We need a cyborg cockroach for our search-and-rescue research: a live Madagascar hissing cockroach with an electronics backpack. An operator must be able to turn it left or right by radio. So far our animals have to be caught when the battery is flat, which ruins long trials. This one has to refill its battery from daylight while it stays out. I want two hours of steered running on a charge, and an empty battery full again within 20 hours of full sun, spread over as many days as that takes. Trials are on dry ground, indoors and in warm sunshine.

The animal is given: an adult, 64 mm long, about 7.4 g. Its thorax has three fairly stiff back plates, together 24 mm long and up to 21 mm wide. Behind them the abdomen is up to 22 mm wide, and each of its seven joints closes up by as much as 2.5 mm. It must still walk, draw in and arch its abdomen, and get back on its feet after a fall. Backs differ a little from animal to animal. Everything it carries must stay under 10 g. Keep the hard parts of the pack within 40 mm long and 22 mm wide, and the standing animal under 45 mm tall, wire loops included.

We'll build about 20 a year by hand, in our own workshop plus whatever you need to buy in. It's a premium laboratory item, so function comes before cost, but use ordinary parts where they do the job. One rule from our biologists: once the electronics are on the animal, no soldering or other hot work.

**Design reasoning**

**What the brief turns into**

The load may be heavier than the animal, so every gram counts. The worst handling load is a screwdriver: I assume 5 N on a terminal screw, with the pack held between finger and thumb. The abdomen can shorten by 7 × 2.5 = 17.5 mm, so nothing stiff may bridge its joints.

**Decisions**

1. **Hard parts on the thorax, soft parts on the abdomen.** The three thoracic plates hardly move against each other. The longest board is 33 mm against 24 mm of thorax, so something must overhang. I let it overhang forward: its rear edge stays just ahead of the waist and its front stands about 9 mm beyond the body. An overhang to the rear would shade the front of the abdomen, where the solar film lies.

2. **Three boards in a stack.** End to end, they would take 33 + 29 + 22 = 84 mm against the 40 mm allowed. From the bottom up come controller, radio, battery and converter. The top face is 11.9 mm above the controller's underside. The stack leans 9° nose down, with the thorax.

3. **Steer at the cerci.** A pulse on one of these tail feelers turns the animal to that side. The antennae are the alternative, but they swing widely and are only 0.28 mm thick at the tip. A cercus is fixed to the last segment and is 0.5 mm thick at its tip, which takes a 0.2 mm pinhole. Silver wires of 0.15 mm go 1.8 mm into each cercus. Two return wires go 3 mm into the fifth segment, ahead of the socket in which the sixth slides. The signal is 3.3 V at 50 Hz, through blocking capacitors so that no net charge passes.

4. **Radio at 2.4 GHz.** A quarter wave is 300 / 2.4 / 4 = 31 mm, which folds onto a 29 mm board. At 433 MHz it would be 173 mm.

5. **A 40 mAh lithium polymer cell, 22 × 10 × 3 mm.** It holds 40 × 3.7 = 148 mWh. With the radio always listening, controller and radio draw 73.3 mW, or 19.8 mA, which would empty it in 2.0 hours and leave no reserve. So while the animal is steered, the radio listens for 5 ms in every 20 ms. A 2.4 GHz receiver takes about 12 mA, so this saves 9 mA and leaves 10.8 mA. The base station repeats each command for 25 ms, so that it meets a window. A second cell would add 1.3 g, bring the load to 9.9 g and double the charging time.

6. **A 4 µm organic solar film.** A 0.1 mm flexible panel would be (100 / 4)³, about 16,000 times, stiffer in bending for the same modulus. The film is glued only to a band 0.8 to 2 mm long on each segment. The free bands between are 3.2 to 4.5 mm long and arch outward when a joint closes by 2.5 mm. The drawings show each of its two layers at 0.1 mm so that they can be seen.

7. **Charge at rest, not run from the sun.** The film gives 17.2 mW at best. The converter holds it at 0.95 V and delivers 2.6 mA at 4.2 V, or 10.9 mW. Running directly, at 10.8 × 3.7 = 40 mW, would need nearly four times the area. On standby the electronics take 0.15 mA, so filling takes 40 / (2.6 − 0.15) = 16 hours. A thermistor on the cell stops charging above 45 °C.

8. **Screw terminals, in spite of 1.9 g.** The film's wires are joined on the live animal, where soldering is ruled out. The rear block takes these wires. The front one joins converter, battery and controller, and lets all three be parted without an iron.

9. **Blocks that lie back.** Their wire entries face up and their screws face out, 18° above the board. A 5 N push then sends only 5 × sin 18° = 1.5 N down through the cell; an upright block would send all 5 N. The other 4.8 N bends the pins: 4.8 × 2.9 = 14 N·mm, or about 190 MPa if one 0.9 mm brass pin takes it alone. That is above the yield of soft brass, so a wedge of epoxy fills the space between block and board. If the pack is held by its lowest board, this sideways push also tips it, and one of the two pads under the cell, 15.3 mm apart, takes about 4.8 × 8.8 / 15.3 = 2.8 N.

10. **A soft saddle under a flat pack.** An 18 × 12 mm plate stands on 35 elastic columns, each of which gives separately where a back differs. It ends short of the controller's edge holes and header pins. Foam tape, 17 × 11 × 0.5 mm, holds the pack on it.

11. **Room round the cell.** Two 1.5 mm pads lift it off the radio; the clipped header pins stay 0.9 mm below its tape. It sits 2 mm right of centre, which lets the 3.5 mm tall crystal stand beside it. A 21 × 9 × 1.5 mm plate above has grooves for the terminals' solder joints and leaves 0.6 mm of plastic over the pouch.

**How each piece is made, at 20 a year**

No moulding tool pays at this number.

- Saddle: printed in elastic resin, about 50 Shore A, flat top on the platform. The columns grow without supports.
- Radio pad and battery pads: laser-cut ABS sheet with transfer tape on both faces. They must be plain outlines of one thickness.
- Plate over the cell: printed in ABS, because a through cut cannot make blind grooves.
- Wrap, cell tape and tail backings: PET tape cut flat. Wrap and cell tape are then wound on by hand. The wrap's left end is folded double, so that it doesn't stick, and turned back out to stand 2 mm past the controller as a pull tab.
- Contact tabs: cut from conductive fabric tape. Mounting tape: cut from double-sided foam.
- Boards: FR4, etched and reflowed.
- Bought: animal, solar film from a thin-film laboratory, cell, header, terminal blocks, crystal, inductor, trimmer, resistors, epoxy and UV resin.

**Wires**

Each electrode wire is soldered in one edge hole of the controller and threaded through the next, which takes a pull off the joint. The wires to the abdomen run in slack loops, because the tail can come 17.5 mm forward. Power leads are 1.2 mm over the insulation. The two conductors at each front pole lie side by side under the screw, without solder; soldered together, they would leave no way to isolate the cell but cutting a lead.

**Assembly and service**

1. Make and test the boards, and load the firmware.
2. Solder resistors, blocks, header, electrode wires and the controller's two power leads. Clip the pins, bed the blocks in epoxy and set the trimmer to 4.2 V; the wrap will cover it.
3. Join radio and controller. Tape the cell, stack it with its pads and the converter, wrap the stack taut, fold the wrap's pull tab, and clamp the power leads in pairs, without solder.
4. Anaesthetise the animal, sand its back lightly, and glue on the saddle with instant glue.
5. Tape the pack to the saddle.
6. Insert the electrodes and seal each with a drop of UV resin.
7. Back the solar film's tails with tape. Glue on the film, and let the animal move while the adhesive cures.
8. Press the contact tabs with their wires onto the tails, and clamp the wires in the rear block.
9. After recovery, charge under light and test both turns.

For service, the front block parts converter, cell and controller. There is no switch: one front screw frees the battery's red lead, which is capped at once with a fold of PET tape. Only then is the wrap peeled off, with tweezers on its pull tab. A blade would have to cut it close beside the charged pouch, where a slip can short or pierce the cell and burn someone. The pads' tape still grips the pouch, which must never be prised off, so a faulty radio or controller means a new pack.

**Check against the brief**

- Load under 10 g: met by estimate. 16 g in all, less 7.4 g of animal, leaves 8.6 g. Chips, capacitors, solder and glue aren't in the model and must fit in the other 1.4 g, so the first pack is weighed.
- Hard parts within 40 × 22 mm: met, at 34.2 mm over the terminal blocks and 19.9 mm over the outer resistor and the wrap, or 21.8 mm with the wrap's soft pull tab.
- Height under 45 mm: met. The hard top is 34.5 mm above the ground and the highest wire loop about 40 mm.
- Two hours' running: to be tested. With the radio always listening, two hours would need 2 × 73.3 = 147 of the 148 mWh, with no reserve for an aged cell, and the controller goes to standby under 3.4 V, before the cell is quite empty. With the short windows, and a fifth of the capacity set aside for both, the sum gives 0.8 × 40 / 10.8 = 3.0 hours. It rests on a usual figure for the receiver; the saving, and the delay to each command, have to be measured.
- Full within 20 hours of sun: to be tested. The estimate is 16 hours on standby; heat above 45 °C interrupts it, and every dark hour in between takes back 0.15 mAh. Twenty hours of sun leave 20 × 2.45 − 40 = 9 mAh for that, or 60 dark hours. A refill spread over more would miss the limit, so for that the standby current must come down.
- Turning left and right by radio: to be tested on each animal. Nothing on board measures whether it has turned.
- Walking, drawing in, arching and righting: to be tested. A joint must close about half way before its film has slack to let it arch, and the pack is tall and overhangs the head.
- Fit on different backs: to be tested. The columns give, but their tips follow one back.
- No hot work on the animal: met. Every joint made there is glued, taped, light-cured or clamped.
- Twenty a year: open. These processes need no tooling, but the film is not a catalogue part, and the thin-film laboratory has yet to confirm that it can supply 20 a year.
- Cost: not costed.

Two weak spots remain. The left wire loops reach 28 mm from the midline and can snag. This stays open: before release they must be led closer in, with only as much slack as drawing in and arching need. There is no housing or seal, so the animal must stay dry.

**A running time still to be proved**

The radio's short windows are set in the firmware and have no shape in the model that follows. What they save, and how long a command waits, is measured on the first finished pack, before any long trial.

design.py (build123d, millimetres) builds the pieces and their assembly, and ends with product, the parts list, where each made piece names the folder of its shop programs. Its other words: bodies: what moves as one, the first standing still; joins: how the copies of a body hold; joints: a tree, each at 0 in the pose drawn; holds_by: the pair that keeps a setting, or hand, or load; lifted: off the floor for this move; cables: drawn only; order: each copy with the way it comes from, and how far; show: about six seconds of the product at work; bends: pressed aside as the other moves; in_place: wound, tied or threaded where it sits; yearly: how many are made in a year; spec: the ratings, loads, sizes and flows of such a product; balances: it walks, flies, swims or balances. Part 1 of 2:

FILE: design.py
"""Rechargeable cyborg cockroach: a live Madagascar hissing cockroach with a radio stimulator on its thorax
and an ultrathin solar module on its abdomen. x is forward, y the animal's left, z up."""

import functools
import math

from build123d import *


# ---- Host: trunk. A row is x, half-width, and the heights of side margin, back and belly.
BACK_CURVE = ((1, 0), (0.88, 0.4), (0.64, 0.75), (0.33, 0.94))  # shares of half-width and height
BELLY_CURVE = ((1, 0), (0.75, 0.45), (0.4, 0.88))
PRONOTUM = ((15.5, 7.9, 5.2, 10.6, 4), (16.5, 8.3, 4.9, 10.6, 4), (19, 7.7, 4.9, 10.3, 4), (21.5, 6.5, 5.1, 9.8, 4.3),
            (24, 4.9, 5.7, 8.9, 5), (25.5, 3.4, 6.5, 8.2, 5.9), (26, 2.4, 7, 8, 6.6))
MESONOTUM = ((8.5, 9.8, 5.2, 11.3, 4), (9.5, 10.1, 4.9, 11.2, 4), (12.5, 9.5, 4.9, 10.9, 4), (15.5, 7.6, 5.2, 10.3, 4.1))
METANOTUM = ((2, 10.2, 5.1, 11.8, 3.9), (3, 10.5, 5, 11.7, 3.9), (6, 10.3, 5, 11.4, 4), (8.5, 9.4, 5.2, 11, 4.1))
FLANK_Z = 5
RIMS = {1: (-2, 10.4, FLANK_Z, 11.9, 3.5), 2: (-6, 10.6, FLANK_Z, 12, 3.3), 3: (-11, 10.9, FLANK_Z, 12, 3.1),
        4: (-17.5, 11.2, FLANK_Z, 11.8, 2.8), 5: (-22.5, 11.2, FLANK_Z, 11.2, 2.8), 6: (-27, 10.4, FLANK_Z, 10.3, 2.9),
        7: (-32.5, 8.4, FLANK_Z, 8.7, 3.1), 8: (-37.3, 5.6, FLANK_Z, 6.7, 3.7)}  # rear rim of each abdominal segment
LAND = {1: 2, 2: 0.8, 3: 0.8, 4: 2, 5: 0.8, 6: 0.8, 7: 1.6, 8: 0.8}  # the band at each rim that stays exposed
LIP = {1: 0.2, 2: 0.6, 3: 1, 4: 0.5, 5: 0.8, 6: 0.5, 7: 0.4}  # wall of the rim round the next segment
SLIDE = 2.5  # travel of one segment into the next
FLARE = 0.5  # from the tongue to the full section
TUCK = 0.3  # overlap of two segments at rest
PLAY = 0.03  # between the animal's moving parts
TAIL_PLATE = ((-37.7, 4.2, FLANK_Z, 6, 4), (-38, 2, FLANK_Z, 5.5, 4.5))
CERCUS_AT, CERCUS_HEADING, CERCUS_DROOP, CERCUS_LENGTH, CERCUS_R = (-35.4, 3.2, 4.4), 138, 20, 2.4, (0.55, 0.25)

# ---- Host: head and antennae. The head lies under the pronotum
HEAD_AT, HEAD_R = (22.6, 0, 4), 2.7
FACE_AT, FACE_R = (0.5, 0, -1.5), 1.7
EYE_AT, EYE_R = (1.7, 1.2, -0.1), 0.9
PALP = ((1, 0.9, -2.4), (2.4, 1.5, -2.9), (3.2, 1.2, -3.2))
PALP_R = 0.2
ANTENNA_AT, ANTENNA_BALL = (0.6, 2.7, -0.7), 0.55  # from the middle of the head
ANTENNA_HEADING, ANTENNA_RISE = 58, -1
ANTENNA_RINGS, ANTENNA_LENGTH, ANTENNA_CURL = 14, 15.5, 0.8
ANTENNA_R = (0.38, 0.14)  # root and tip

# ---- Host: legs. Sizes are those of coxa, femur, tibia and tarsus.
PAIRS = ("front", "middle", "hind")
SIDES = {"right": -1, "left": 1}
LINKS = ("coxa", "femur", "tibia", "tarsus")
LEG_ROOT = {"front": (18.2, 2.2, 2.6), "middle": (10.8, 2, 2.6), "hind": (4, 2.4, 2.5)}
LEG_LENGTH = {"front": (3, 4, 4, 4.6), "middle": (5.3, 7, 7.4, 7.3), "hind": (6, 9, 12.4, 9.3)}
LEG_GIRTH = {"front": (0.9, 1, 1.1, 0.55), "middle": (1.3, 1.3, 1.25, 0.6), "hind": (1.5, 1.4, 1.25, 0.65)}  # half-widths
LEG_DEPTH = 0.75  # height over width of a link's section
ROOT_BALL, STALK_R = 1, 0.55
JOINT_BALL = (0.75, 0.85, 0.7)  # trochanter, knee, ankle
NECK_R = 0.4
SWELL = {"coxa": ((0.35, 1), (0.6, 0.75)), "femur": ((0.4, 0.95), (0.65, 0.95)), "tibia": ((0.3, 0.72), (0.7, 0.95))}
SPINES = {"front": 2, "middle": 4, "hind": 6}  # in each row along the tibia
SPINE_ROWS = (-100, -35, 35, 100)  # degrees from the tibia's top
SPINE_LENGTH, SPINE_R, SPINE_LEAN = 2.3, 0.3, 30
TARSOMERES = (0.3, 0.16, 0.14, 0.12, 0.28)
TARSUS_CURL = {"front": 28, "middle": 19, "hind": 7}  # degrees from one tarsomere to the next
PAD_R, CLAW_LENGTH, CLAW_R, CLAW_SPREAD = 0.7, 1.5, 0.25, 75
# Heading from straight ahead toward the leg's own side, and rise, of coxa, femur and tibia; heading of the tarsus.
STANCE = {"front": ((160, -19), (62, 16), (57, -25), -5), "middle": ((135, -5), (43, 0), (79, -7), 39),
          "hind": ((163, -7), (43, 4), (145, -5), 123)}
HIP_AXIS = {"front": (0, -90), "middle": (-25, 10), "hind": (30, 10)}  # heading and rise
TRAILING_FOOT = (-25, 15.5, PAD_R)

# ---- Solar module
FILM = 0.1  # each of its two layers; the module is 0.004 thick in all
SKIRT, SKIRT_DROOP = {1: 1, 2: 1, 3: 1, 4: 1.2, 5: 2.4, 6: 2, 7: 1, 8: 1}, 0.8  # free edge beyond the flank at each rim, and how far it hangs
REAR_MARGIN = (-39.2, 5.2, 5.2, 6)  # the edge that stands out over the tail, as a row
ARCH, WRINKLE = 0.35, 0.16  # of the free bands
CELL_HALF_WIDTH = {2: 10, 3: 10.3, 4: 10.6, 5: 14, 6: 14, 7: 7.8, 8: 7.4}
RIGHT_TAIL = Pos(-1.5, 0, 12) * Rot(0, 0, 10) * Rot(0, -62, 0)  # x runs up the tail
RIGHT_TAIL_OUTLINE = ((-4, 1), (0.5, 1), (13, -5), (17, -9.5), (14, -18), (4.5, -14.5), (-4, -11.5))
RIGHT_BACKING_OUTLINE = ((2, -0.2), (6.8, -2.5), (5.8, -14.6), (0.5, -12.7))
LEFT_TAIL = Pos(-2, 8, 8) * Rot(-28, 0, 0)
LEFT_TAIL_WIDTH, LEFT_TAIL_SLOPE, LEFT_TAIL_TOP, LEFT_TAIL_END, LEFT_TAIL_BEND = 5, 68, 9, 11.8, 2
LEFT_BACKING_SIZE, LEFT_BACKING_AT = (6, 18), (5.3, 0)
TAB_SIZE, TAB_THICK = (7, 5.5), 0.25
RIGHT_TAB_AT, RIGHT_TAB_TURN, LEFT_TAB_X = (11.5, -10.8), -20, 8.8
TAPE = 0.1  # insulating tape with its adhesive

# ---- Electrodes: the bare end of a silver wire lies in a pinhole, sealed by a bead of resin
SILVER_D, PINHOLE_D, BEAD_R = 0.15, 0.2, 0.65
CERCUS_DEPTH = 1.8
GROUND_SEGMENT, GROUND_AT, GROUND_DROOP, GROUND_DEPTH = 5, (-18.8, 9, 4.5), 12, 3  # ahead of the socket for the next segment
PLEURA = (2.2, 1.8, 2)  # the soft flank of the segment ahead gives way to the bead as they slide together: a notch

# ---- Stack. Its frame lies in the middle of the controller's underside, and leans with the thorax.
STACK = Pos(19, 0, 12.6) * Rot(0, 9, 0)
PITCH, HOLE_D, BOARD_CORNER = 2.54, 1, 0.5
CONTROLLER = (33, 18, 1)
EDGE_HOLES, EDGE_ROW_Y = 12, 3 * PITCH
END_ROW_X = 6 * PITCH
STIMULUS_HOLE, RETURN_HOLE = 7, 9  # in each edge row; each wire is threaded through the hole behind, which takes a pull off its joint
CLIPPED = 0.6  # how far pins and their solder stand out of a board
RADIO, RADIO_AT = (29, 15, 1), (-1, 0.8)
RADIO_FIELD_X = 11.5  # middle of its 2 x 4 holes
HEADER, HEADER_PIN = (2 * PITCH, 4 * PITCH, 2.5), 0.64  # standard 2.54 pin header, which joins radio and controller
CRYSTAL, CRYSTAL_EDGE, CRYSTAL_BASE, CRYSTAL_AT = (10.3, 3.8, 3.5), 0.5, (11.4, 4.6, 0.6), (1.2, 4.6)  # HC-49/SD, on the radio
BATTERY, BATTERY_AT, BATTERY_BOARD, BATTERY_EDGE = (22, 10, 3), (1, -2), 4, 0.8  # cell size 301020
CONVERTER, CONVERTER_AT = (22, 13.5, 1.2), (-0.4, -1.2)
INDUCTOR, INDUCTOR_CORNER, INDUCTOR_AT = (4, 4, 1.8), 0.6, (-3.4, -3.3)  # on the converter
TRIMMER, TRIMMER_AT = (3.8, 3.4, 0.7), (3.7, 1.3)  # set to 4.2 V before the wrap goes on
ROTOR, ROTOR_SLOT = (2.9, 0.5), (2, 0.5)
CONVERTER_SPARE_HOLES = ((-9.2, 5.1), (-9.2, 2.56), (9.2, -4.9))
THERMISTOR_AT, THERMISTOR_WINDOW = (-2.8, -1.3), 3  # under the converter, bedded on the cell in thermal paste
CELL_TAPE_SEAM = 0.4
CELL_TAPE_PATH = ((-CELL_TAPE_SEAM / 2, 0), (-BATTERY[1] / 2, 0), (-BATTERY[1] / 2, BATTERY[2]), (BATTERY[1] / 2, BATTERY[2]), (BATTERY[1] / 2, 0), (CELL_TAPE_SEAM / 2, 0))
RADIO_PAD, RADIO_PAD_AT = (4, 13, HEADER[2]), (-8.6, 0)
BATTERY_PAD, BATTERY_PAD_AT = (3, 9, 1.5), ((-8.3, BATTERY_AT[1]), (7, BATTERY_AT[1]))
CONVERTER_PAD, CONVERTER_PAD_AT = (21, 9, 1.5), (0.2, -1.3)  # under the converter
JOINT_GROOVE = (2.6, 0.9)  # width and depth; one takes the solder joints of each block
RADIO_Z = CONTROLLER[2] + HEADER[2]
BATTERY_Z = RADIO_Z + RADIO[2] + BATTERY_PAD[2] + TAPE
CONVERTER_Z = BATTERY_Z + BATTERY[2] + TAPE + CONVERTER_PAD[2]
DECK_Z = CONVERTER_Z + CONVERTER[2]
WRAP_X, WRAP_WIDTH, WRAP_BEND, WRAP_END = -4, 9, 0.1, 5.7  # its ends lie under the controller, beside the mounting tape
PULL_TAB_END = 11  # the left end goes on as a tab, folded double so that it doesn't stick, and turned back out past the board

# ---- Saddle
SADDLE_X = -4.7  # its middle, in the stack's frame
SADDLE, SADDLE_CORNER = (18, 12, 1), 1
COLUMN, COLUMN_PITCH, COLUMNS, COLUMN_STOCK = 1.8, 2.4, (7, 5), 7
MOUNT_TAPE = (17, 11, 0.5)

# ---- Terminal blocks: two poles at the standard 3.5 pitch, M2 screws; wires enter from -y
BLOCK_PITCH, BLOCK_WIDTH, BLOCK_HALF, BLOCK_HEIGHT = 3.5, 7.2, 3.4, 8.5
BLOCK_SHOULDER, BLOCK_CROWN, BLOCK_LEDGE = 5.4, 2, 0.4
BLOCK_TILT = 18  # each lies back on its angled pins, whose right angle is opened by this much
BLOCK_HEELS = {"rear": (-9.6, -4.7, -1), "front": (9.3, -1.2, 1)}  # the edge on the board, and which way the screws face
ENTRY, ENTRY_Z, ENTRY_FLARE = (2.3, 3.2), 2.7, 0.35
CAGE, CAGE_WAY = (2.6, 4, 4.4), (2.1, 2.8)
CAGE_FLOOR = ENTRY_Z - CAGE_WAY[1] / 2
CORE_D = 0.45  # the conductor of a power lead
CLAMPED_D = {"rear": SILVER_D, "front": CORE_D}  # each screw is run down onto its wires
PIN_D, PIN_STUB, PIN_HOLE_D = 0.9, 1, 1.2  # the leg is 7 long as sold, and is clipped after soldering
SCREW_D, SCREW_LENGTH, SCREW_HEAD, SCREW_SLOT = 2, 4.5, (2.7, 1.4), 0.45
BEDDING, BEDDING_ROUND = (6, 2.8, 4.2), 0.9  # epoxy round the pins: width, foot and height

# ---- Leaded resistors, size 0204
RESISTOR_LENGTH, RESISTOR_D, RESISTOR_CAP, LEAD_D = 3.6, 1.9, 1.1, 0.4
SETTING_AT, SETTING_SPAN = (-3, 4.2), 3 * PITCH  # on the converter
DIVIDER_X = 7.9
LEAD_ASIDE, LEAD_Z, LEAD_TURN, LEAD_LANE = 0.28, 1.4, 2.3, -8.6  # how their leads are bent to the holes
UPPER_YZ, LOWER_YZ = (LEAD_ASIDE - EDGE_ROW_Y, 2.4), (-9.8, 2)
RAW_HOLE, SENSE_HOLE, TAP_HOLE, GND_HOLE = 0, 1, 3, 4  # in the controller's right row

CONTROLLER_PLACE = STACK
RADIO_PLACE = STACK * Pos(*RADIO_AT, RADIO_Z)
BATTERY_PLACE = STACK * Pos(*BATTERY_AT, BATTERY_Z)
CONVERTER_PLACE = STACK * Pos(*CONVERTER_AT, CONVERTER_Z)
SADDLE_PLACE = STACK * Pos(SADDLE_X, 0, -MOUNT_TAPE[2])
BLOCK_LEAN = Rot(BLOCK_TILT - 90, 0, 0) * Pos(0, -BLOCK_HALF, 0)  # from its heel
LEFT_TAIL_RISE = LEFT_TAIL * Rot(0, -LEFT_TAIL_SLOPE, 0)
RIGHT_TAB_PLACE = RIGHT_TAIL * Pos(*RIGHT_TAB_AT, FILM) * Rot(0, 0, RIGHT_TAB_TURN)
LEFT_TAB_PLACE = LEFT_TAIL * Pos(LEFT_TAB_X, 0, LEFT_TAIL_TOP + FILM)
FLOOR = (Align.CENTER, Align.CENTER, Align.MIN)


def spot(place, *at):
    """The point that has these coordinates in a place's frame."""
    return (place * Pos(*at)).position


def sided(at, side):
    return (at[0], side * at[1], at[2])


def aimed(at, heading, rise=0, roll=0):
    return Pos(*at) * Rot(0, 0, heading) * Rot(0, -rise, 0) * Rot(roll, 0, 0)


def taper(start, end, r_start, r_end):
    """A cone or rod from one point to another."""
    way = Vector(end) - Vector(start)
    plane = Plane(Vector(start), z_dir=way)
    return Solid.make_cylinder(r_start, way.length, plane) if r_start == r_end else Solid.make_cone(r_start, r_end, way.length, plane)


def bent_wire(points, d, bend):
    """Round wire through the corners given."""
    with BuildPart() as wire:
        with BuildLine() as path:
            FilletPolyline(*points, radius=bend)
        with BuildSketch(Plane(Vector(points[0]), z_dir=Vector(points[1]) - Vector(points[0]))):
            Circle(d / 2)
        sweep(path=path.wire())
    return wire.part


# ---------------------------------------------------------------- host: trunk
def arc_points(row, curve, crown):
    """Points from the left margin over the crown to the right margin."""
    x, half, margin = row[:3]
    left = [Vector(x, half * across, margin + (crown - margin) * high) for across, high in curve]
    return [*left, Vector(x, 0, crown), *(Vector(x, -p.Y, p.Z) for p in reversed(left))]


def arc(points):
    return Edge.make_spline(points, parameters=list(range(len(points))))


def trunk_section(row):
    return Face(Wire([arc(arc_points(row, BACK_CURVE, row[3])), arc(arc_points(row, BELLY_CURVE, row[4])[::-1])]))


def inset(row, by, x):
    """The row's section drawn in all round, and moved to x."""
    return (x, row[1] - by, row[2], row[3] - by, row[4] + by)


def thoracic_plate(rows, pair):
    with BuildPart() as plate:
        loft([trunk_section(row) for row in rows])
        for side in SIDES.values():
            with Locations(sided(LEG_ROOT[pair], side)):
                Cylinder(STALK_R, rows[0][2] - LEG_ROOT[pair][2], align=FLOOR)
                Sphere(ROOT_BALL)
    return plate.part


@functools.cache
def make_pronotum():
    with BuildPart() as pronotum:
        add(thoracic_plate(PRONOTUM, "front"))
        with Locations(HEAD_AT):
            Sphere(HEAD_R + PLAY, rotation=(0, 0, 90), mode=Mode.SUBTRACT)
    return pronotum.part


@functools.cache
def make_mesonotum():
    return thoracic_plate(MESONOTUM, "middle")


@functools.cache
def make_metanotum():
    return thoracic_plate(METANOTUM, "hind")


def segment_rows(k):
    """A tongue that slides in the segment ahead, a flare, and the land at the rim."""
    rim = RIMS[k]
    land_x = rim[0] + LAND[k]
    if k == 1:
        return [inset(rim, 0.4, METANOTUM[0][0]), inset(rim, 0, land_x), rim]
    ahead = RIMS[k - 1]
    tongue = inset(ahead, LIP[k - 1] + PLAY, ahead[0] + TUCK)
    under = lambda back: inset([a + (b - a) * back / (ahead[0] - land_x) for a, b in zip(ahead, rim)], 0.15, ahead[0] - back)
    slope = under(SLIDE)
    waist = (slope[0], min(tongue[1], slope[1]), FLANK_Z, min(tongue[3], slope[3]), max(tongue[4], slope[4]))
    return [tongue, inset(tongue, 0, ahead[0]), waist, under(SLIDE + FLARE), inset(rim, 0, land_x), rim, *(TAIL_PLATE if k == len(RIMS) else ())]


def cercus_place(side):
    """The tip of a cercus; x points out of it."""
    return aimed(sided(CERCUS_AT, side), side * CERCUS_HEADING, -CERCUS_DROOP) * Pos(CERCUS_LENGTH, 0, 0)


def flank_place(side):
    """Where a ground wire enters; x points out of the flank."""
    return aimed(sided(GROUND_AT, side), side * 90, -GROUND_DROOP)


def cercus():
    return taper((-CERCUS_LENGTH, 0, 0), (0, 0, 0), *CERCUS_R)


def pinhole(depth):
    return taper((-depth - PLAY, 0, 0), (2 * BEAD_R, 0, 0), PINHOLE_D / 2, PINHOLE_D / 2)


@functools.cache
def make_segment(k):
    """Abdominal segment k, counted from the thorax."""
    rim = RIMS[k]
    with BuildPart() as segment:
        loft([trunk_section(row) for row in segment_rows(k)], ruled=True)
        if k in LIP:
            extrude(trunk_section(inset(rim, LIP[k], rim[0])), amount=SLIDE + TUCK + PLAY, dir=(1, 0, 0), mode=Mode.SUBTRACT)
        for side in SIDES.values():
            if k == GROUND_SEGMENT - 1:
                with Locations((rim[0], side * GROUND_AT[1], FLANK_Z)):
                    Box(*PLEURA, align=(Align.MIN, Align.CENTER, Align.MAX), mode=Mode.SUBTRACT)
            if k == GROUND_SEGMENT:
                add(flank_place(side) * pinhole(GROUND_DEPTH), mode=Mode.SUBTRACT)
            if k == len(RIMS):
                add(cercus_place(side) * cercus())
                add(cercus_place(side) * pinhole(CERCUS_DEPTH), mode=Mode.SUBTRACT)
    return segment.part


def make_head():
    with BuildPart() as head:
        Sphere(HEAD_R, rotation=(0, 0, 180))
        with Locations(FACE_AT):
            Sphere(FACE_R, rotation=(0, 0, 180))
        for side in SIDES.values():
            with Locations(sided(EYE_AT, side)):
                Sphere(EYE_R, rotation=(0, 0, 180))
            with Locations(sided(ANTENNA_AT, side)):
                Sphere(ANTENNA_BALL, rotation=(0, 0, -90 * side))
            add(bent_wire([sided(p, side) for p in PALP], 2 * PALP_R, 0.6))
    return head.part


def chain(lengths, curl):
    """Ends of links that lie in a row from the origin along x, each turned a little further toward +y."""
    points = [Vector()]
    for i, length in enumerate(lengths):
        points.append(points[-1] + Vector(length, 0, 0).rotate(Axis.Z, i * curl))
    return points


def make_antenna():
    points = chain([ANTENNA_LENGTH / ANTENNA_RINGS] * ANTENNA_RINGS, ANTENNA_CURL)
    root, tip = ANTENNA_R
    with BuildPart() as antenna:
        for i, (a, b) in enumerate(zip(points, points[1:])):
            r = root + (tip - root) * i / (ANTENNA_RINGS - 1)
            add(taper(a - (b - a) * 0.1 * bool(i), b, 0.75 * r, r))
        Sphere(ANTENNA_BALL + PLAY, rotation=(0, 0, 180), mode=Mode.SUBTRACT)
    return antenna.part


def antenna_place(side):
    return aimed(spot(Pos(HEAD_AT), *sided(ANTENNA_AT, side)), side * ANTENNA_HEADING, ANTENNA_RISE, 90 + 90 * side)


# ---------------------------------------------------------------- host: legs
def oval(x, half_width, half_height):
    return Face(Wire([Edge.make_ellipse(half_width, half_height, Plane.YZ.offset(x))]))


def limb(pair, link):
    """A leg link along x: a cup on the ball before it, a swelling shaft, and a ball for the next link."""
    i = LINKS.index(link)
    length, girth = LEG_LENGTH[pair][i], LEG_GIRTH[pair][i]
    cup, ball = (ROOT_BALL, *JOINT_BALL)[i], JOINT_BALL[i]
    start, end = cup - 0.2, length - ball + 0.3
    shaft = [oval(start + (end - start) * at, girth * size, girth * size * LEG_DEPTH) for at, size in SWELL[link]]
    with BuildPart() as part:
        loft([oval(start, NECK_R, 0.9 * NECK_R), *shaft, oval(end, NECK_R, 0.9 * NECK_R)])
        with Locations((length, 0, 0)):
            Sphere(ball)
        Sphere(cup + PLAY, rotation=(0, 0, 180), mode=Mode.SUBTRACT)
    return part.part


def make_coxa(pair):
    return limb(pair, "coxa")


def make_femur(pair):
    return limb(pair, "femur")


def make_tibia(pair):
    length, count = LEG_LENGTH[pair][2], SPINES[pair]
    with BuildPart() as tibia:
        add(limb(pair, "tibia"))
        for row in SPINE_ROWS:
            for i in range(count):
                x = 1.6 + (length - 2.6) * (i + (0.5 if abs(row) > 90 else 0.1)) / count
                place = Pos(x, 0, 0) * Rot(row, 0, 0) * Rot(0, SPINE_LEAN, 0)
                reach = SPINE_LENGTH * (0.75 + 0.4 * x / length) * (1 if abs(row) > 90 else 0.8)
                add(taper(spot(place, 0, 0, 0.35), spot(place, 0, 0, reach), SPINE_R, 0.04))
    return tibia.part


def tarsus_points(pair):
    return chain([LEG_LENGTH[pair][3] * share for share in TARSOMERES], TARSUS_CURL[pair])


def make_tarsus(pair):
    points, girth = tarsus_points(pair), LEG_GIRTH[pair][3]
    toe = (points[-1] - points[-2]).normalized()
    with BuildPart() as tarsus:
        for i, (a, b) in enumerate(zip(points, points[1:])):
            way = (b - a).normalized()
            add(taper(a - way * 0.25 * bool(i), b, 0.55 * girth, girth * (1 - 0.05 * i)))
        with Locations(points[-1]):
            Sphere(PAD_R)
        for side in SIDES.values():
            add(taper(points[-1], points[-1] + toe.rotate(Axis.Z, side * CLAW_SPREAD) * CLAW_LENGTH, CLAW_R, 0.05))
        Sphere(JOINT_BALL[2] + PLAY, rotation=(0, 0, 180), mode=Mode.SUBTRACT)
    return tarsus.part


@functools.cache
def stance_places(pair, side):
    """Places of coxa, femur, tibia and tarsus in the stance; the tarsus slopes until its pad is on the floor."""
    *links, heading = STANCE[pair]
    at, places = sided(LEG_ROOT[pair], side), []
    for length, (turn, rise) in zip(LEG_LENGTH[pair], links):
        places.append(aimed(at, side * turn, rise))
        at = spot(places[-1], length)
    slope = math.degrees(math.asin((PAD_R - at.Z) / tarsus_points(pair)[-1].X))
    return [*places, aimed(at, side * heading, slope, 90 + 90 * side)]


def stance_foot(pair, side):
    return spot(stance_places(pair, side)[-1], *tarsus_points(pair)[-1])


@functools.cache
def stance_axes(pair, side):
    """Hip, trochanter, knee and ankle. Trochanter and knee are parallel, and plus stretches them; the hip swings their plane
    forward on a front leg and up on the others; the ankle raises the foot."""
    places, (heading, rise) = stance_places(pair, side), HIP_AXIS[pair]
    _, femur, tibia, tarsus = (Plane(place).x_dir for place in places)
    ways = (Plane(aimed((0, 0, 0), side * heading, rise)).x_dir * side, femur.cross(tibia), tibia.cross(femur), tarsus.cross(Vector(0, 0, 1)))
    return [Axis(place.position, way) for place, way in zip(places, ways)]


def leg_angles(pair, side, foot, ankle=0):
    """The four joints' angles from the stance that put the pad on a point, with the foot raised about the ankle from there."""
    hip, trochanter, knee, _ = stance_axes(pair, side)
    normal, pad = knee.direction, stance_foot(pair, side)
    # The hip brings the leg's plane through the point
    reach = Vector(foot) - hip.position
    along = hip.direction * reach.dot(hip.direction)
    a, b, c = normal.dot(reach - along), normal.dot(reach.cross(hip.direction)), normal.dot(pad - hip.position - along)
    swing = min((math.remainder(math.degrees(math.atan2(b, a) + way * math.acos(c / math.hypot(a, b))), 360) for way in (-1, 1)), key=abs)
    # In that plane the knee sets the length, and the trochanter the direction
    point = hip.position + reach.rotate(Axis((0, 0, 0), hip.direction), -swing)
    thigh, shank, span = (v - normal * v.dot(normal) for v in (knee.position - trochanter.position, pad - knee.position, point - trochanter.position))
    bend = math.degrees(math.acos((span.length ** 2 - thigh.length ** 2 - shank.length ** 2) / (2 * thigh.length * shank.length)))
    stretch = thigh.get_signed_angle(shank, -normal) - bend
    return [swing, (thigh + shank.rotate(Axis((0, 0, 0), normal), stretch)).get_signed_angle(span, -normal), stretch, ankle]


def drawn_angles(pair, side):
    return leg_angles(pair, side, TRAILING_FOOT) if (pair, side) == ("hind", 1) else [0] * len(LINKS)


@functools.cache
def leg_moves(pair, side):
    """What takes each link from the stance to where it is drawn."""
    moves = [Location()]
    for axis, angle in zip(stance_axes(pair, side), drawn_angles(pair, side)):
        moves.append(moves[-1] * Location(axis.position, axis.direction, angle) * Pos(-axis.position))
    return moves[1:]


def leg_links(pair, link, part):
    i = LINKS.index(link)
    return [leg_moves(pair, side)[i] * stance_places(pair, side)[i] * part for side in SIDES.values()]


# ---------------------------------------------------------------- solar module
def film_line(row, skirt, lift, wrinkle=0):
    """The film's line over the back, lifted off it, with a skirt at each flank."""
    back = arc_points(row, BACK_CURVE, row[3])
    curve, points = arc(back), []
    for i, p in enumerate(back):
        way = Vector(curve.geom_adaptor().DN(i, 1)).normalized()
        points.append(p + Vector(0, way.Z, -way.Y) * (lift + wrinkle * (-1) ** i))
    out = math.sqrt(skirt ** 2 - SKIRT_DROOP ** 2)
    return [points[0] + Vector(0, out, -SKIRT_DROOP), *points, points[-1] + Vector(0, -out, -SKIRT_DROOP)]


def film_section(row, skirt, low, high, wrinkle=0):
    inner, outer = film_line(row, skirt, low, wrinkle), film_line(row, skirt, high, wrinkle)[::-1]
    edges = []
    for line, other in ((inner, outer), (outer, inner)):
        edges += [Edge.make_line(*line[:2]), arc(line[1:-1]), Edge.make_line(*line[-2:]), Edge.make_line(line[-1], other[0])]
    return Face(Wire(edges))


def make_bonded_band(k):
    """The gold bus line that is glued to the land of segment k."""
    with BuildPart() as band:
        extrude(film_section(RIMS[k], SKIRT[k], 0, 2 * FILM), amount=LAND[k], dir=(1, 0, 0))
    return band.part


def free_sections(k, layer):
    """Sections of one layer, from the rim ahead to the land of segment k, arched and wrinkled between them."""
    ahead, behind = RIMS[k - 1], inset(RIMS[k], 0, RIMS[k][0] + LAND[k])
    sections = []
    for share, arch, wrinkle in ((0, 0, 0), (0.33, ARCH, WRINKLE), (0.67, ARCH, -WRINKLE), (1, 0, 0)):
        row = [a + (b - a) * share for a, b in zip(ahead, behind)]
        skirt = SKIRT[k - 1] + (SKIRT[k] - SKIRT[k - 1]) * share
        sections.append(film_section(row, skirt, arch + layer * FILM, arch + (layer + 1) * FILM, wrinkle * (-1) ** k))
    return sections


def make_free_band(k):
    with BuildPart() as band:
        loft(free_sections(k, 0))
    return band.part


def make_cell_strip(k):
    with BuildPart() as cell:
        loft(free_sections(k, 1))
        with Locations((RIMS[k][0], 0, 0)):
            Box(20, 2 * CELL_HALF_WIDTH[k], 30, mode=Mode.INTERSECT)
    return cell.part


def make_rear_margin():
    """The module's tinted edge, behind its last bus line."""
    with BuildPart() as margin:
        loft([film_section(row, SKIRT[len(RIMS)], FILM, 2 * FILM) for row in (RIMS[len(RIMS)], REAR_MARGIN)], ruled=True)
    return margin.part


def under_film():
    """The room below the front band's upper face, which the tails rise from."""
    line = film_line(inset(RIMS[1], 0, RIMS[2][0]), SKIRT[1], 2 * FILM)
    sides = Wire.make_polygon([line[-2], line[-1], line[-1] - Vector(0, 0, FLANK_Z), line[0] - Vector(0, 0, FLANK_Z), line[0], line[1]], close=False)
    return Solid.extrude(Face(Wire([arc(line[1:-1]), *sides.edges()])), (METANOTUM[0][0] - RIMS[2][0], 0, 0))


def make_right_tail():
    with BuildPart() as tail:
        with BuildSketch(Plane(RIGHT_TAIL)):
            Polygon(*RIGHT_TAIL_OUTLINE, align=None)
        extrude(amount=FILM, dir=Plane(RIGHT_TAIL).z_dir)
        add(under_film(), mode=Mode.SUBTRACT)
    return tail.part


def strip_section(points, bend, thick):
    """The edge view of a strip that lies on the left of a path, with round bends."""
    path = Wire.make_polygon(points, close=False)
    corners = [v for v in path.vertices() if min((Vector(v) - Vector(p)).length for p in (points[0], points[-1])) > 0.01]
    inner = path.fillet_2d(bend, corners)
    ways = [(Vector(b) - Vector(a)).normalized() for a, b in zip(points, points[1:])]
    lefts = [Vector(-w.Y, w.X) for w in (ways[0], *ways, ways[-1])]
    moved = [Vector(p) + (a + b) * (thick / (1 + a.dot(b))) for p, a, b in zip(points, lefts, lefts[1:])]
    path = Wire.make_polygon(moved, close=False)
    corners = [v for v in path.vertices() if min((Vector(v) - p).length for p in (moved[0], moved[-1])) > 0.01]
    outer = path.fillet_2d(bend + thick, corners)
    return Face(Wire([*inner.edges(), *outer.edges(), Edge.make_line(points[0], moved[0]), Edge.make_line(points[-1], moved[-1])]))


def make_left_tail():
    knee = (LEFT_TAIL_TOP / math.tan(math.radians(LEFT_TAIL_SLOPE)), LEFT_TAIL_TOP)
    section = strip_section([(0, 0), knee, (LEFT_TAIL_END, LEFT_TAIL_TOP)], LEFT_TAIL_BEND, FILM)
    with BuildPart() as tail:
        extrude(LEFT_TAIL * (Plane.XZ * section), amount=LEFT_TAIL_WIDTH / 2, both=True)
        add(under_film(), mode=Mode.SUBTRACT)
    return tail.part


# ---------------------------------------------------------------- tapes and pads
def cut_pad(length, width, thick, corner=0.5):
    with BuildPart() as pad:
        with BuildSketch():
            RectangleRounded(length, width, corner)
        extrude(amount=thick)
    return pad.part


def make_right_backing():
    with BuildPart() as backing:
        with BuildSketch():
            Polygon(*RIGHT_BACKING_OUTLINE, align=None)
        extrude(amount=TAPE, dir=(0, 0, 1))
    return backing.part


def make_left_backing():
    return cut_pad(*LEFT_BACKING_SIZE, TAPE, 0.3)


def make_contact_tab():
    return cut_pad(*TAB_SIZE, TAB_THICK, 0.3)


def make_mounting_tape():
    return cut_pad(*MOUNT_TAPE)


def make_radio_pad():
    return cut_pad(*RADIO_PAD)


def make_battery_pad():
    return cut_pad(*BATTERY_PAD)


def make_converter_pad():
    """A hard plate that spreads the screwdriver's load over the cell, and lies between it and the solder joints."""
    with BuildPart() as pad:
        with BuildSketch():
            with Locations(CONVERTER_PAD_AT):
                RectangleRounded(*CONVERTER_PAD[:2], BOARD_CORNER)
            with Locations(THERMISTOR_AT):
                Circle(THERMISTOR_WINDOW / 2, mode=Mode.SUBTRACT)
        extrude(amount=CONVERTER_PAD[2])
        with BuildSketch(Plane.XY.offset(CONVERTER_PAD[2])):
            for end, (_, _, way) in BLOCK_HEELS.items():
                x, y = pin_hole(end, 1)
                with Locations((x, y + way * CONVERTER_PAD[1] / 2)):
                    SlotCenterToCenter(CONVERTER_PAD[1], JOINT_GROOVE[0], rotation=90)
        extrude(amount=-JOINT_GROOVE[1], mode=Mode.SUBTRACT)
    return pad.part


def wrap_path():
    """The inside of the tape, in y and z: drawn taut round the controller and over converter, inductor, resistor, crystal and radio."""
    half, right, left = CONTROLLER[1] / 2, CONVERTER_AT[1] - CONVERTER[1] / 2, CONVERTER_AT[1] + CONVERTER[1] / 2
    slope = 2 * math.atan2(RESISTOR_D / 2, CONVERTER[1] / 2 - SETTING_AT[1])
    return [(-WRAP_END, 0), (-half, 0), (-half, CONTROLLER[2]), (right, DECK_Z),
            (CONVERTER_AT[1] + INDUCTOR_AT[1] - INDUCTOR[1] / 2, DECK_Z + INDUCTOR[2]), (left - RESISTOR_D / math.tan(slope), DECK_Z + RESISTOR_D), (left, DECK_Z),
            (RADIO_AT[1] + CRYSTAL_AT[1] + CRYSTAL[1] / 2, RADIO_Z + RADIO[2] + CRYSTAL[2] - 0.8 * CRYSTAL_EDGE), (RADIO_AT[1] + RADIO[1] / 2, RADIO_Z + RADIO[2]),
            (half, CONTROLLER[2]), (half, 0), (WRAP_END, 0)]


def make_wrap():
    with BuildPart() as wrap:
        extrude(Plane.YZ * strip_section(wrap_path(), WRAP_BEND, TAPE), amount=WRAP_WIDTH, dir=(1, 0, 0))
        with BuildSketch(Plane.YZ):
            Polygon((WRAP_END, 0), (WRAP_END + TAPE, 0), (WRAP_END + TAPE, -1.5 * TAPE), (PULL_TAB_END, -1.5 * TAPE),
                    (PULL_TAB_END, -3.5 * TAPE), (WRAP_END, -3.5 * TAPE), align=None)
        extrude(amount=WRAP_WIDTH, dir=(1, 0, 0))
    return wrap.part


def make_cell_tape():
    """Goes all round the pouch, and keeps pins, pads and the crystal's can off it."""
    with BuildPart() as tape:
        extrude(Plane.YZ * strip_section(CELL_TAPE_PATH, BATTERY_EDGE, TAPE), amount=BATTERY[0], dir=(1, 0, 0))
    return tape.part


def make_cercus_bead():
    with BuildPart() as bead:
        Sphere(BEAD_R)
        add([cercus(), pinhole(BEAD_R)], mode=Mode.SUBTRACT)
    return bead.part


def make_flank_bead(side):
    with BuildPart() as bead:
        with Locations(sided(GROUND_AT, side)):
            Sphere(BEAD_R)
        loft([trunk_section(row) for row in segment_rows(GROUND_SEGMENT)], ruled=True, mode=Mode.SUBTRACT)
        add(flank_place(side) * pinhole(BEAD_R), mode=Mode.SUBTRACT)
    return bead.part


# ---------------------------------------------------------------- saddle
def make_saddle():
    """A plate on soft columns, whose tips follow the three thoracic plates."""
    with BuildPart() as saddle:
        with BuildSketch():
            RectangleRounded(*SADDLE[:2], SADDLE_CORNER)
        extrude(amount=-SADDLE[2])
        with BuildSketch(Plane.XY.offset(-SADDLE[2])):
            with GridLocations(COLUMN_PITCH, COLUMN_PITCH, *COLUMNS):
                RectangleRounded(COLUMN, COLUMN, 0.3)
        extrude(amount=-COLUMN_STOCK)
        for rows in (PRONOTUM, MESONOTUM, METANOTUM):
            backs = [arc_points(row, BACK_CURVE, row[3]) for row in rows]
            walls = [Wire.make_polygon([b[-1], (b[0].X, -SADDLE[1], 0), (b[0].X, SADDLE[1], 0), b[0]], close=False) for b in backs]
            loft([SADDLE_PLACE.inverse() * Face(Wire([arc(b), *w.edges()])) for b, w in zip(backs, walls)], mode=Mode.SUBTRACT)
    return saddle.part


# ---------------------------------------------------------------- boards
def edge_hole(i, side):
    """Hole i of the controller's edge rows, counted from the front (Pro Mini pattern)."""
    return (END_ROW_X - (i + 1) * PITCH, side * EDGE_ROW_Y)


def heel_place(end):
    x, y, way = BLOCK_HEELS[end]
    return Pos(x, y, DECK_Z) * Rot(0, 0, -90 * way)


def block_place(end):
    """A terminal block in the stack's frame: its screws face outward and its wire entries up."""
    return heel_place(end) * BLOCK_LEAN


def pole_place(end, pole):
    return block_place(end) * Pos(pole * BLOCK_PITCH / 2, 0, 0)


def pin_hole(end, pole):
    knee = spot(pole_place(end, pole), 0, 0, -PIN_STUB)
    return (knee.X - CONVERTER_AT[0], knee.Y - CONVERTER_AT[1])


PROGRAM_HOLES = [(END_ROW_X, (i - 2.5) * PITCH) for i in range(6)]
RADIO_HOLES = [(RADIO_FIELD_X + column * PITCH / 2, (row - 1.5) * PITCH) for row in range(4) for column in (1, -1)]
HEADER_HOLES = [(x + RADIO_AT[0], y + RADIO_AT[1]) for x, y in RADIO_HOLES]
SETTING_HOLES = [(SETTING_AT[0] + way * SETTING_SPAN / 2, SETTING_AT[1]) for way in (-1, 1)]


def bare_board(size, holes, pin_holes=()):
    with BuildPart() as board:
        with BuildSketch():
            RectangleRounded(*size[:2], BOARD_CORNER)
            with Locations(*holes):
                Circle(HOLE_D / 2, mode=Mode.SUBTRACT)
            for at in pin_holes:
                with Locations(at):
                    Circle(PIN_HOLE_D / 2, mode=Mode.SUBTRACT)
        extrude(amount=size[2])
    return board.part


def make_controller_board():
    return bare_board(CONTROLLER, [*(edge_hole(i, side) for side in SIDES.values() for i in range(EDGE_HOLES)), *PROGRAM_HOLES, *HEADER_HOLES])


def make_radio_board():
    return bare_board(RADIO, RADIO_HOLES)


def make_converter_board():
    return bare_board(CONVERTER, [*SETTING_HOLES, *CONVERTER_SPARE_HOLES], [pin_hole(end, pole) for end in BLOCK_HEELS for pole in (-1, 1)])


# ---------------------------------------------------------------- bought electrical parts
def battery_length(start, end):
    with BuildPart() as pouch:
        with BuildSketch(Plane.YZ.offset(start)):
            RectangleRounded(*BATTERY[1:], BATTERY_EDGE, align=(Align.CENTER, Align.MIN))
        extrude(amount=end - start)
    return pouch.part


def make_battery_cell():
    return battery_length(-BATTERY[0] / 2, BATTERY[0] / 2 - BATTERY_BOARD)


def make_battery_head():
    """The protection board under its tape."""
    return battery_length(BATTERY[0] / 2 - BATTERY_BOARD, BATTERY[0] / 2)


def make_header_body():
    with BuildPart() as body:
        with BuildSketch() as outline:
            Rectangle(*HEADER[:2])
            chamfer(outline.vertices(), 0.3)
            with GridLocations(PITCH, PITCH, 2, 4):
                Rectangle(HEADER_PIN, HEADER_PIN, mode=Mode.SUBTRACT)
        extrude(amount=HEADER[2])
    return body.part


def make_header_pin():
    """As clipped, under the controller and over the radio."""
    with BuildPart() as pin:
        Box(HEADER_PIN, HEADER_PIN, RADIO_Z + RADIO[2] + 2 * CLIPPED, align=FLOOR)
    return pin.part


def make_crystal():
    with BuildPart() as crystal:
        with BuildSketch():
            SlotOverall(*CRYSTAL_BASE[:2])
        extrude(amount=CRYSTAL_BASE[2])
        with BuildSketch():
            SlotOverall(*CRYSTAL[:2])
        extrude(amount=CRYSTAL[2])
        fillet(crystal.faces().sort_by(Axis.Z)[-1].edges(), CRYSTAL_EDGE)
    return crystal.part


def make_inductor():
    with BuildPart() as inductor:
        Box(*INDUCTOR, align=FLOOR)
        chamfer(inductor.edges().filter_by(Axis.Z), INDUCTOR_CORNER)
    return inductor.part


def make_trimmer():
    with BuildPart() as trimmer:
        Box(*TRIMMER, align=FLOOR)
        with BuildSketch(Plane.XY.offset(TRIMMER[2])):
            Circle(ROTOR[0] / 2)
            with PolarLocations(0, 2, angular_range=180):
                Rectangle(*ROTOR_SLOT, mode=Mode.SUBTRACT)
        extrude(amount=ROTOR[1])
    return trimmer.part


def make_terminal_housing():
    with BuildPart() as housing:
        with BuildSketch(Plane.YZ):
            Polygon((-BLOCK_HALF, 0), (BLOCK_HALF, 0), (BLOCK_HALF, BLOCK_SHOULDER), (BLOCK_CROWN, BLOCK_HEIGHT),
                    (-BLOCK_CROWN, BLOCK_HEIGHT), (BLOCK_LEDGE - BLOCK_HALF, BLOCK_SHOULDER), (-BLOCK_HALF, BLOCK_SHOULDER), align=None)
        extrude(amount=BLOCK_WIDTH / 2, both=True)
        with GridLocations(BLOCK_PITCH, 1, 2, 1):
            with Locations((0, 0, ENTRY_Z)):
                Box(*CAGE, mode=Mode.SUBTRACT)
                Box(ENTRY[0], BLOCK_HALF, ENTRY[1], align=(Align.CENTER, Align.MAX, Align.CENTER), mode=Mode.SUBTRACT)
                Cylinder(SCREW_HEAD[0] / 2 + 0.05, BLOCK_HEIGHT, align=FLOOR, mode=Mode.SUBTRACT)
            Cylinder(PIN_D / 2 + 0.05, 2, mode=Mode.SUBTRACT)
        mouths = [edge for wire in housing.faces().sort_by(Axis.Y)[0].inner_wires() for edge in wire.edges()]
        chamfer(mouths, ENTRY_FLARE)
        chamfer(housing.faces().sort_by(Axis.Z)[-1].edges().filter_by(GeomType.CIRCLE), 0.2)
    return housing.part


def terminal_pin(d):
    knee = Vector(0, 0, -PIN_STUB)
    drop = spot(block_place("front"), *knee).Z - CONVERTER_Z + CLIPPED
    return bent_wire([(0, 0, ENTRY_Z - CAGE[2] / 2 + 0.2), knee, knee + Vector(0, drop, 0).rotate(Axis.X, -BLOCK_TILT)], d, PIN_D)


def make_terminal_clamp():
    """The cage of one pole, with its pin angled toward the board."""
    with BuildPart() as clamp:
        with Locations((0, 0, ENTRY_Z)):
            Box(*CAGE)
            Box(CAGE_WAY[0], CAGE[1], CAGE_WAY[1], mode=Mode.SUBTRACT)
            Cylinder(SCREW_D / 2, CAGE[2], align=FLOOR, mode=Mode.SUBTRACT)
        add(terminal_pin(PIN_D))
    return clamp.part


def make_terminal_screw():
    with BuildPart() as screw:
        Cylinder(SCREW_D / 2, SCREW_LENGTH, align=FLOOR)
        with Locations((0, 0, SCREW_LENGTH)):
            Cylinder(SCREW_HEAD[0] / 2, SCREW_HEAD[1], align=FLOOR)
        chamfer(screw.edges().sort_by(Axis.Z)[-1], 0.2)
        with Locations((0, 0, SCREW_LENGTH + SCREW_HEAD[1])):
            Box(SCREW_HEAD[0], SCREW_SLOT, 1.2, mode=Mode.SUBTRACT)
    return screw.part


def make_terminal_bedding():
    """Epoxy paste between a block and the board, which takes a knock or the screwdriver's push off the pins."""
    width, foot, height = BEDDING
    with BuildPart() as bedding:
        with BuildSketch(Plane.YZ) as wedge:
            Polygon((0, 0), (-height * math.tan(math.radians(BLOCK_TILT)), height), (-foot, height), (-foot, 0), align=None)
            fillet(wedge.vertices().group_by(Axis.X)[0].sort_by(Axis.Y)[-1], BEDDING_ROUND)
        extrude(amount=width / 2, both=True)
        for pole in (-1, 1):
            add(BLOCK_LEAN * Pos(pole * BLOCK_PITCH / 2, 0, 0) * terminal_pin(PIN_D + 0.04), mode=Mode.SUBTRACT)
    return bedding.part


def resistor(at, leads):
    """A body along x with two end caps; each lead runs from it through the corners given."""
    with BuildPart() as part:
        with BuildSketch(Plane.XY.offset(at[2])) as half:
            with Locations(at[:2]):
                Rectangle(RESISTOR_LENGTH - RESISTOR_CAP, 0.42 * RESISTOR_D, align=(Align.CENTER, Align.MIN))
                with GridLocations(RESISTOR_LENGTH - RESISTOR_CAP, 1, 2, 1):
                    Rectangle(RESISTOR_CAP, RESISTOR_D / 2, align=(Align.CENTER, Align.MIN))
            fillet(half.vertices().group_by(Axis.Y)[-1], 0.1)
        revolve(axis=Axis(at, (1, 0, 0)))
        for way, corners in zip((-1, 1), leads):
            add(bent_wire([(at[0] + way, *at[1:]), *corners], LEAD_D, 0.3))
    return part.part


def make_setting_resistor():
    z = CONVERTER[2] + RESISTOR_D / 2
    return resistor((*SETTING_AT, z), [[(*hole, z), (*hole, -CLIPPED)] for hole in SETTING_HOLES])


def make_upper_resistor():
    """From TAP to SENSE: half of the divider by which the controller reads the battery. Its leads are clipped flush, for the wrap."""
    y, z = UPPER_YZ
    ends = [edge_hole(i, -1)[0] for i in (TAP_HOLE, SENSE_HOLE)]
    return resistor((DIVIDER_X, y, z), [[(x, y, z), (x, y, 0)] for x in ends])


def make_lower_resistor():
    """From GND to SENSE: the other half, which lies outside the board's edge. No lead crosses another, and the front ones share a hole."""
    (y, z), row = LOWER_YZ, -EDGE_ROW_Y - LEAD_ASIDE
    (ground, _), (sense, _), rear = edge_hole(GND_HOLE, -1), edge_hole(SENSE_HOLE, -1), DIVIDER_X - LEAD_TURN
    return resistor((DIVIDER_X, y, z), [[(rear, y, z), (rear, LEAD_LANE, z), (ground, row, z), (ground, row, 0)],
                                        [(sense, y, z), (sense, row, LEAD_Z), (sense, row, 0)]])


if __name__ == "__main__":
    antenna, tab, header_pin, battery_pad = make_antenna(), make_contact_tab(), make_header_pin(), make_battery_pad()
    housing, clamp, screw, cercus_bead = make_terminal_housing(), make_terminal_clamp(), make_terminal_screw(), make_cercus_bead()
    bedding = make_terminal_bedding()
    poles = [(STACK * pole_place(end, pole), CLAMPED_D[end]) for end in BLOCK_HEELS for pole in (-1, 1)]
    assembly = Compound(children=[
        Location() * make_pronotum(),  # Pronotum-1
        Location() * make_mesonotum(),  # Mesonotum-1
        Location() * make_metanotum(),  # Metanotum-1
        Location() * make_segment(1),  # Abdominal segment 1-1
        Location() * make_segment(2),  # Abdominal segment 2-1
        Location() * make_segment(3),  # Abdominal segment 3-1
        Location() * make_segment(4),  # Abdominal segment 4-1
        Location() * make_segment(5),  # Abdominal segment 5-1
        Location() * make_segment(6),  # Abdominal segment 6-1
        Location() * make_segment(7),  # Abdominal segment 7-1
        Location() * make_segment(8),  # Abdominal segment 8-1
        Location(HEAD_AT) * make_head(),  # Head-1
        *[antenna_place(side) * antenna for side in SIDES.values()],  # Antenna
        *leg_links("front", "coxa", make_coxa("front")),  # Front coxa
        *leg_links("front", "femur", make_femur("front")),  # Front femur
        *leg_links("front", "tibia", make_tibia("front")),  # Front tibia
        *leg_links("front", "tarsus", make_tarsus("front")),  # Front tarsus
        *leg_links("middle", "coxa", make_coxa("middle")),  # Middle coxa
        *leg_links("middle", "femur", make_femur("middle")),  # Middle femur
        *leg_links("middle", "tibia", make_tibia("middle")),  # Middle tibia
        *leg_links("middle", "tarsus", make_tarsus("middle")),  # Middle tarsus
        *leg_links("hind", "coxa", make_coxa("hind")),  # Hind coxa
        *leg_links("hind", "femur", make_femur("hind")),  # Hind femur
        *leg_links("hind", "tibia", make_tibia("hind")),  # Hind tibia
        *leg_links("hind", "tarsus", make_tarsus("hind")),  # Hind tarsus
        Location() * make_bonded_band(1),  # Bonded band 1-1
        Location() * make_bonded_band(2),  # Bonded band 2-1
        Location() * make_bonded_band(3),  # Bonded band 3-1
        Location() * make_bonded_band(4),  # Bonded band 4-1
        Location() * make_bonded_band(5),  # Bonded band 5-1
        Location() * make_bonded_band(6),  # Bonded band 6-1
        Location() * make_bonded_band(7),  # Bonded band 7-1
        Location() * make_bonded_band(8),  # Bonded band 8-1
        Location() * make_free_band(2),  # Free band 2-1
        Location() * make_free_band(3),  # Free band 3-1
        Location() * make_free_band(4),  # Free band 4-1
        Location() * make_free_band(5),  # Free band 5-1

        Location() * make_free_band(6),  # Free band 6-1
        Location() * make_free_band(7),  # Free band 7-1
        Location() * make_free_band(8),  # Free band 8-1
        Location() * make_cell_strip(2),  # Cell strip 2-1
        Location() * make_cell_strip(3),  # Cell strip 3-1
        Location() * make_cell_strip(4),  # Cell strip 4-1
        Location() * make_cell_strip(5),  # Cell strip 5-1
        Location() * make_cell_strip(6),  # Cell strip 6-1
        Location() * make_cell_strip(7),  # Cell strip 7-1
        Location() * make_cell_strip(8),  # Cell strip 8-1
        Location() * make_rear_margin(),  # Rear film margin-1
        Location() * make_right_tail(),  # Right film tail-1
        Location() * make_left_tail(),  # Left film tail-1
        RIGHT_TAIL * Pos(0, 0, FILM) * make_right_backing(),  # Right backing tape-1
        LEFT_TAIL_RISE * Pos(*LEFT_BACKING_AT, -TAPE) * make_left_backing(),  # Left backing tape-1
        *[place * tab for place in (RIGHT_TAB_PLACE, LEFT_TAB_PLACE)],  # Contact tab
        *[cercus_place(side) * cercus_bead for side in SIDES.values()],  # Cercus bead
        Location() * make_flank_bead(-1),  # Right flank bead-1
        Location() * make_flank_bead(1),  # Left flank bead-1
        SADDLE_PLACE * make_saddle(),  # Saddle-1
        SADDLE_PLACE * make_mounting_tape(),  # Mounting tape-1
        CONTROLLER_PLACE * make_controller_board(),  # Controller board-1
        CONTROLLER_PLACE * make_upper_resistor(),  # Upper divider resistor-1
        CONTROLLER_PLACE * make_lower_resistor(),  # Lower divider resistor-1
        RADIO_PLACE * Pos(RADIO_FIELD_X, 0, -HEADER[2]) * make_header_body(),  # Header body-1
        *[STACK * Pos(*at, -CLIPPED) * header_pin for at in HEADER_HOLES],  # Header pin
        STACK * Pos(*RADIO_PAD_AT, CONTROLLER[2]) * make_radio_pad(),  # Radio pad-1
        RADIO_PLACE * make_radio_board(),  # Radio board-1
        RADIO_PLACE * Pos(*CRYSTAL_AT, RADIO[2]) * make_crystal(),  # Crystal-1
        *[STACK * Pos(*at, RADIO_Z + RADIO[2]) * battery_pad for at in BATTERY_PAD_AT],  # Battery pad
        BATTERY_PLACE * make_battery_cell(),  # Battery cell-1
        BATTERY_PLACE * make_battery_head(),  # Battery head-1
        BATTERY_PLACE * Pos(-BATTERY[0] / 2, 0, 0) * make_cell_tape(),  # Cell tape-1
        CONVERTER_PLACE * Pos(0, 0, -CONVERTER_PAD[2]) * make_converter_pad(),  # Converter pad-1
        CONVERTER_PLACE * make_converter_board(),  # Converter board-1
        CONVERTER_PLACE * make_setting_resistor(),  # Setting resistor-1
        CONVERTER_PLACE * Pos(*INDUCTOR_AT, CONVERTER[2]) * make_inductor(),  # Inductor-1
        CONVERTER_PLACE * Pos(*TRIMMER_AT, CONVERTER[2]) * make_trimmer(),  # Trimmer-1
        *[STACK * block_place(end) * housing for end in BLOCK_HEELS],  # Terminal housing
        *[place * clamp for place, _ in poles],  # Terminal clamp
        *[place * Pos(0, 0, CAGE_FLOOR + wire) * screw for place, wire in poles],  # Terminal screw
        *[STACK * heel_place(end) * bedding for end in BLOCK_HEELS],  # Terminal bedding
        STACK * Pos(WRAP_X, 0, 0) * make_wrap(),  # Wrap-1
    ])


# ---------------------------------------------------------------- product
HOST = "live Madagascar hissing cockroach, Gromphadorhina portentosa, adult of 64 mm, from a breeder"
MODULE = "ultrathin organic solar module, 4 um, 3 cells in series, 3.96 cm2, 17.2 mW, from a thin-film laboratory"
CELL = "lithium polymer pouch cell 301020, 3.7 V, 40 mAh, with protection board and two leads"
TERMINAL = "screw terminal block, 2 poles, pcb 3.5 mm, wire entry from above, angled pins 0.9 x 7, 1 mm2, 125 V, 6 A"
PIN_HEADER = "pin header, 2 x 4, 2.54 mm, straight, 3 A"
BLACK_SHELL, BROWN_SHELL, LEG_SHELL, GOLD_FILM, AMBER = "#17110f plastic", "#5a2a12 plastic", "#22130e plastic", "#c99a2e plastic", "#d86400 clear"
SEGMENT_GRAMS = {1: 0.3, 2: 0.4, 3: 0.6, 4: 0.8, 5: 0.7, 6: 0.5, 7: 0.5, 8: 0.2}
LEG_GRAMS = {"front": (0.004, 0.008, 0.007, 0.004), "middle": (0.013, 0.02, 0.016, 0.006), "hind": (0.018, 0.03, 0.028, 0.008)}
LEG_JOINTS = {"hip": (None, "coxa"), "trochanter": ("coxa", "femur"), "knee": ("femur", "tibia"), "ankle": ("tibia", "tarsus")}
# Ranges of those four from the stance, the same on both sides
LEG_RANGES = {"front": ((-70, 25), (-13, 55), (-45, 47), (-30, 45)), "middle": ((-50, 12), (-25, 50), (-75, 25), (-30, 45)),
              "hind": ((-53, 7), (0, 90), (-20, 70), (-55, 20))}
WAIST_ARCH, SEGMENT_ARCH = (-12, 8), (-6, 6)  # plus lifts the tail
PLATES = {"front": "Pronotum-1", "middle": "Mesonotum-1", "hind": "Metanotum-1"}
LEGS = [(pair, name, side) for pair in PAIRS for name, side in SIDES.items()]
TRIPOD = {("front", "right"), ("middle", "left"), ("hind", "right")}
FOOTHOLD = {"front": (18.7, 7.6, PAD_R), "middle": (14, 20.3, PAD_R), "hind": (-12, 26, PAD_R)}  # a pad half way through its push
STRIDE, STEP_HEIGHT, TOE_LIFT = 6, 0.5, 15  # how far a tripod carries the body, and how a foot is raised
TURN, TURN_CENTRE = 6, (8, -40, 0)  # degrees that a tripod turns the body to the right, and about what
GAITS = ("stand", "walk", "walk", "walk", "turn", "turn", "turn", "stand")  # what the planted tripod does in each step
STEP_MOVES, STEP_SECONDS = 3, 0.54
MOVING = range(2, len(RIMS) + 1)
SCREWDRIVER = 5  # newtons of push on a terminal screw, with the stack held between finger and thumb


def host(finish, grams):
    return {"bought": HOST, "material": "chitin", "finish": finish, "grams": grams}


def film(finish):
    return {"bought": MODULE, "material": "parylene film", "finish": finish, "grams": 0.001, "flexible": True}


def made(folder, material, finish, **more):
    return {"folder": folder, "material": material, "finish": finish, **more}


def leg_copy(pair, side, link):
    return f"{pair.title()} {link}-{1 if side < 0 else 2}"


def segment_body(k):
    return f"segment {k}" if k > 1 else "thorax"


def xyz(point):
    return [round(v, 3) for v in point]


def leg_joint(pair, name, side, joint):
    before, link = LEG_JOINTS[joint]
    i = LINKS.index(link)
    axis = stance_axes(pair, side)[i].located(leg_moves(pair, side)[i])
    return {"name": f"{name} {pair} {joint}", "type": "hinge", "on": f"{name} {pair} {before}" if before else "thorax", "moves": f"{name} {pair} {link}",
            "at": xyz(axis.position), "axis": xyz(axis.direction), "range": [round(end - drawn_angles(pair, side)[i], 1) for end in LEG_RANGES[pair][i]],
            "holds_by": [leg_copy(pair, side, link), leg_copy(pair, side, before) if before else PLATES[pair]],
            "lifted": True}  # no hand lifts it: a leg that presses down raises the animal


def segment_joint(k):
    """Segment k slides into the one ahead. Once it is half in, its film has the slack to let it arch."""
    rim, name = RIMS[k - 1], segment_body(k)
    return {"name": name, "type": "turn-slide", "on": segment_body(k - 1), "moves": name, "at": [rim[0], 0, (rim[3] + rim[4]) / 2], "axis": [1, 0, 0],
            "about": [0, 1, 0], "range": {"slide": [0, SLIDE], "turn": list(WAIST_ARCH if k == MOVING[0] else SEGMENT_ARCH)},
            "after": {f"{name}.slide": SLIDE / 2}, "holds_by": [f"Abdominal segment {k}-1", f"Abdominal segment {k - 1}-1"],
            "lifted": True}  # it arches on its back or over an edge, and its soft rims give way


def foothold(pair, side, gait, share):
    """Where a planted pad is when that share of its push is done: all go with the floor, straight back or round the turn's centre."""
    middle, centre = Vector(sided(FOOTHOLD[pair], side)), Vector(TURN_CENTRE)
    return {"stand": spot(leg_moves(pair, side)[-1], *stance_foot(pair, side)), "walk": middle - Vector(STRIDE * (share - 0.5), 0, 0),
            "turn": centre + (middle - centre).rotate(Axis.Z, TURN * (share - 0.5))}[gait]


def step(i, **others):
    """Step i of the tripod gait: three legs push, while the other three lift and land for the next step."""
    moves = []
    for n in range(1, STEP_MOVES + 1):
        share, move = n / STEP_MOVES, {}
        for pair, name, side in LEGS:
            foot, lifted = foothold(pair, side, GAITS[i], share), False
            if ((pair, name) in TRIPOD) == i % 2:
                start, end, lifted = foothold(pair, side, GAITS[i - 1], 1), foothold(pair, side, GAITS[(i + 1) % len(GAITS)], 0), n < STEP_MOVES
                foot = start + (end - start) * share + Vector(0, 0, STEP_HEIGHT * lifted)
            angles = zip(LEG_JOINTS, leg_angles(pair, side, foot, TOE_LIFT * lifted), drawn_angles(pair, side))
            move |= {f"{name} {pair} {joint}": round(angle - drawn, 1) for joint, angle, drawn in angles}
        moves.append({"move": move, "seconds": round(STEP_SECONDS / STEP_MOVES, 2), "steady": True})
    moves[-1]["move"] |= {name.replace("_", " "): value for name, value in others.items()}
    return moves
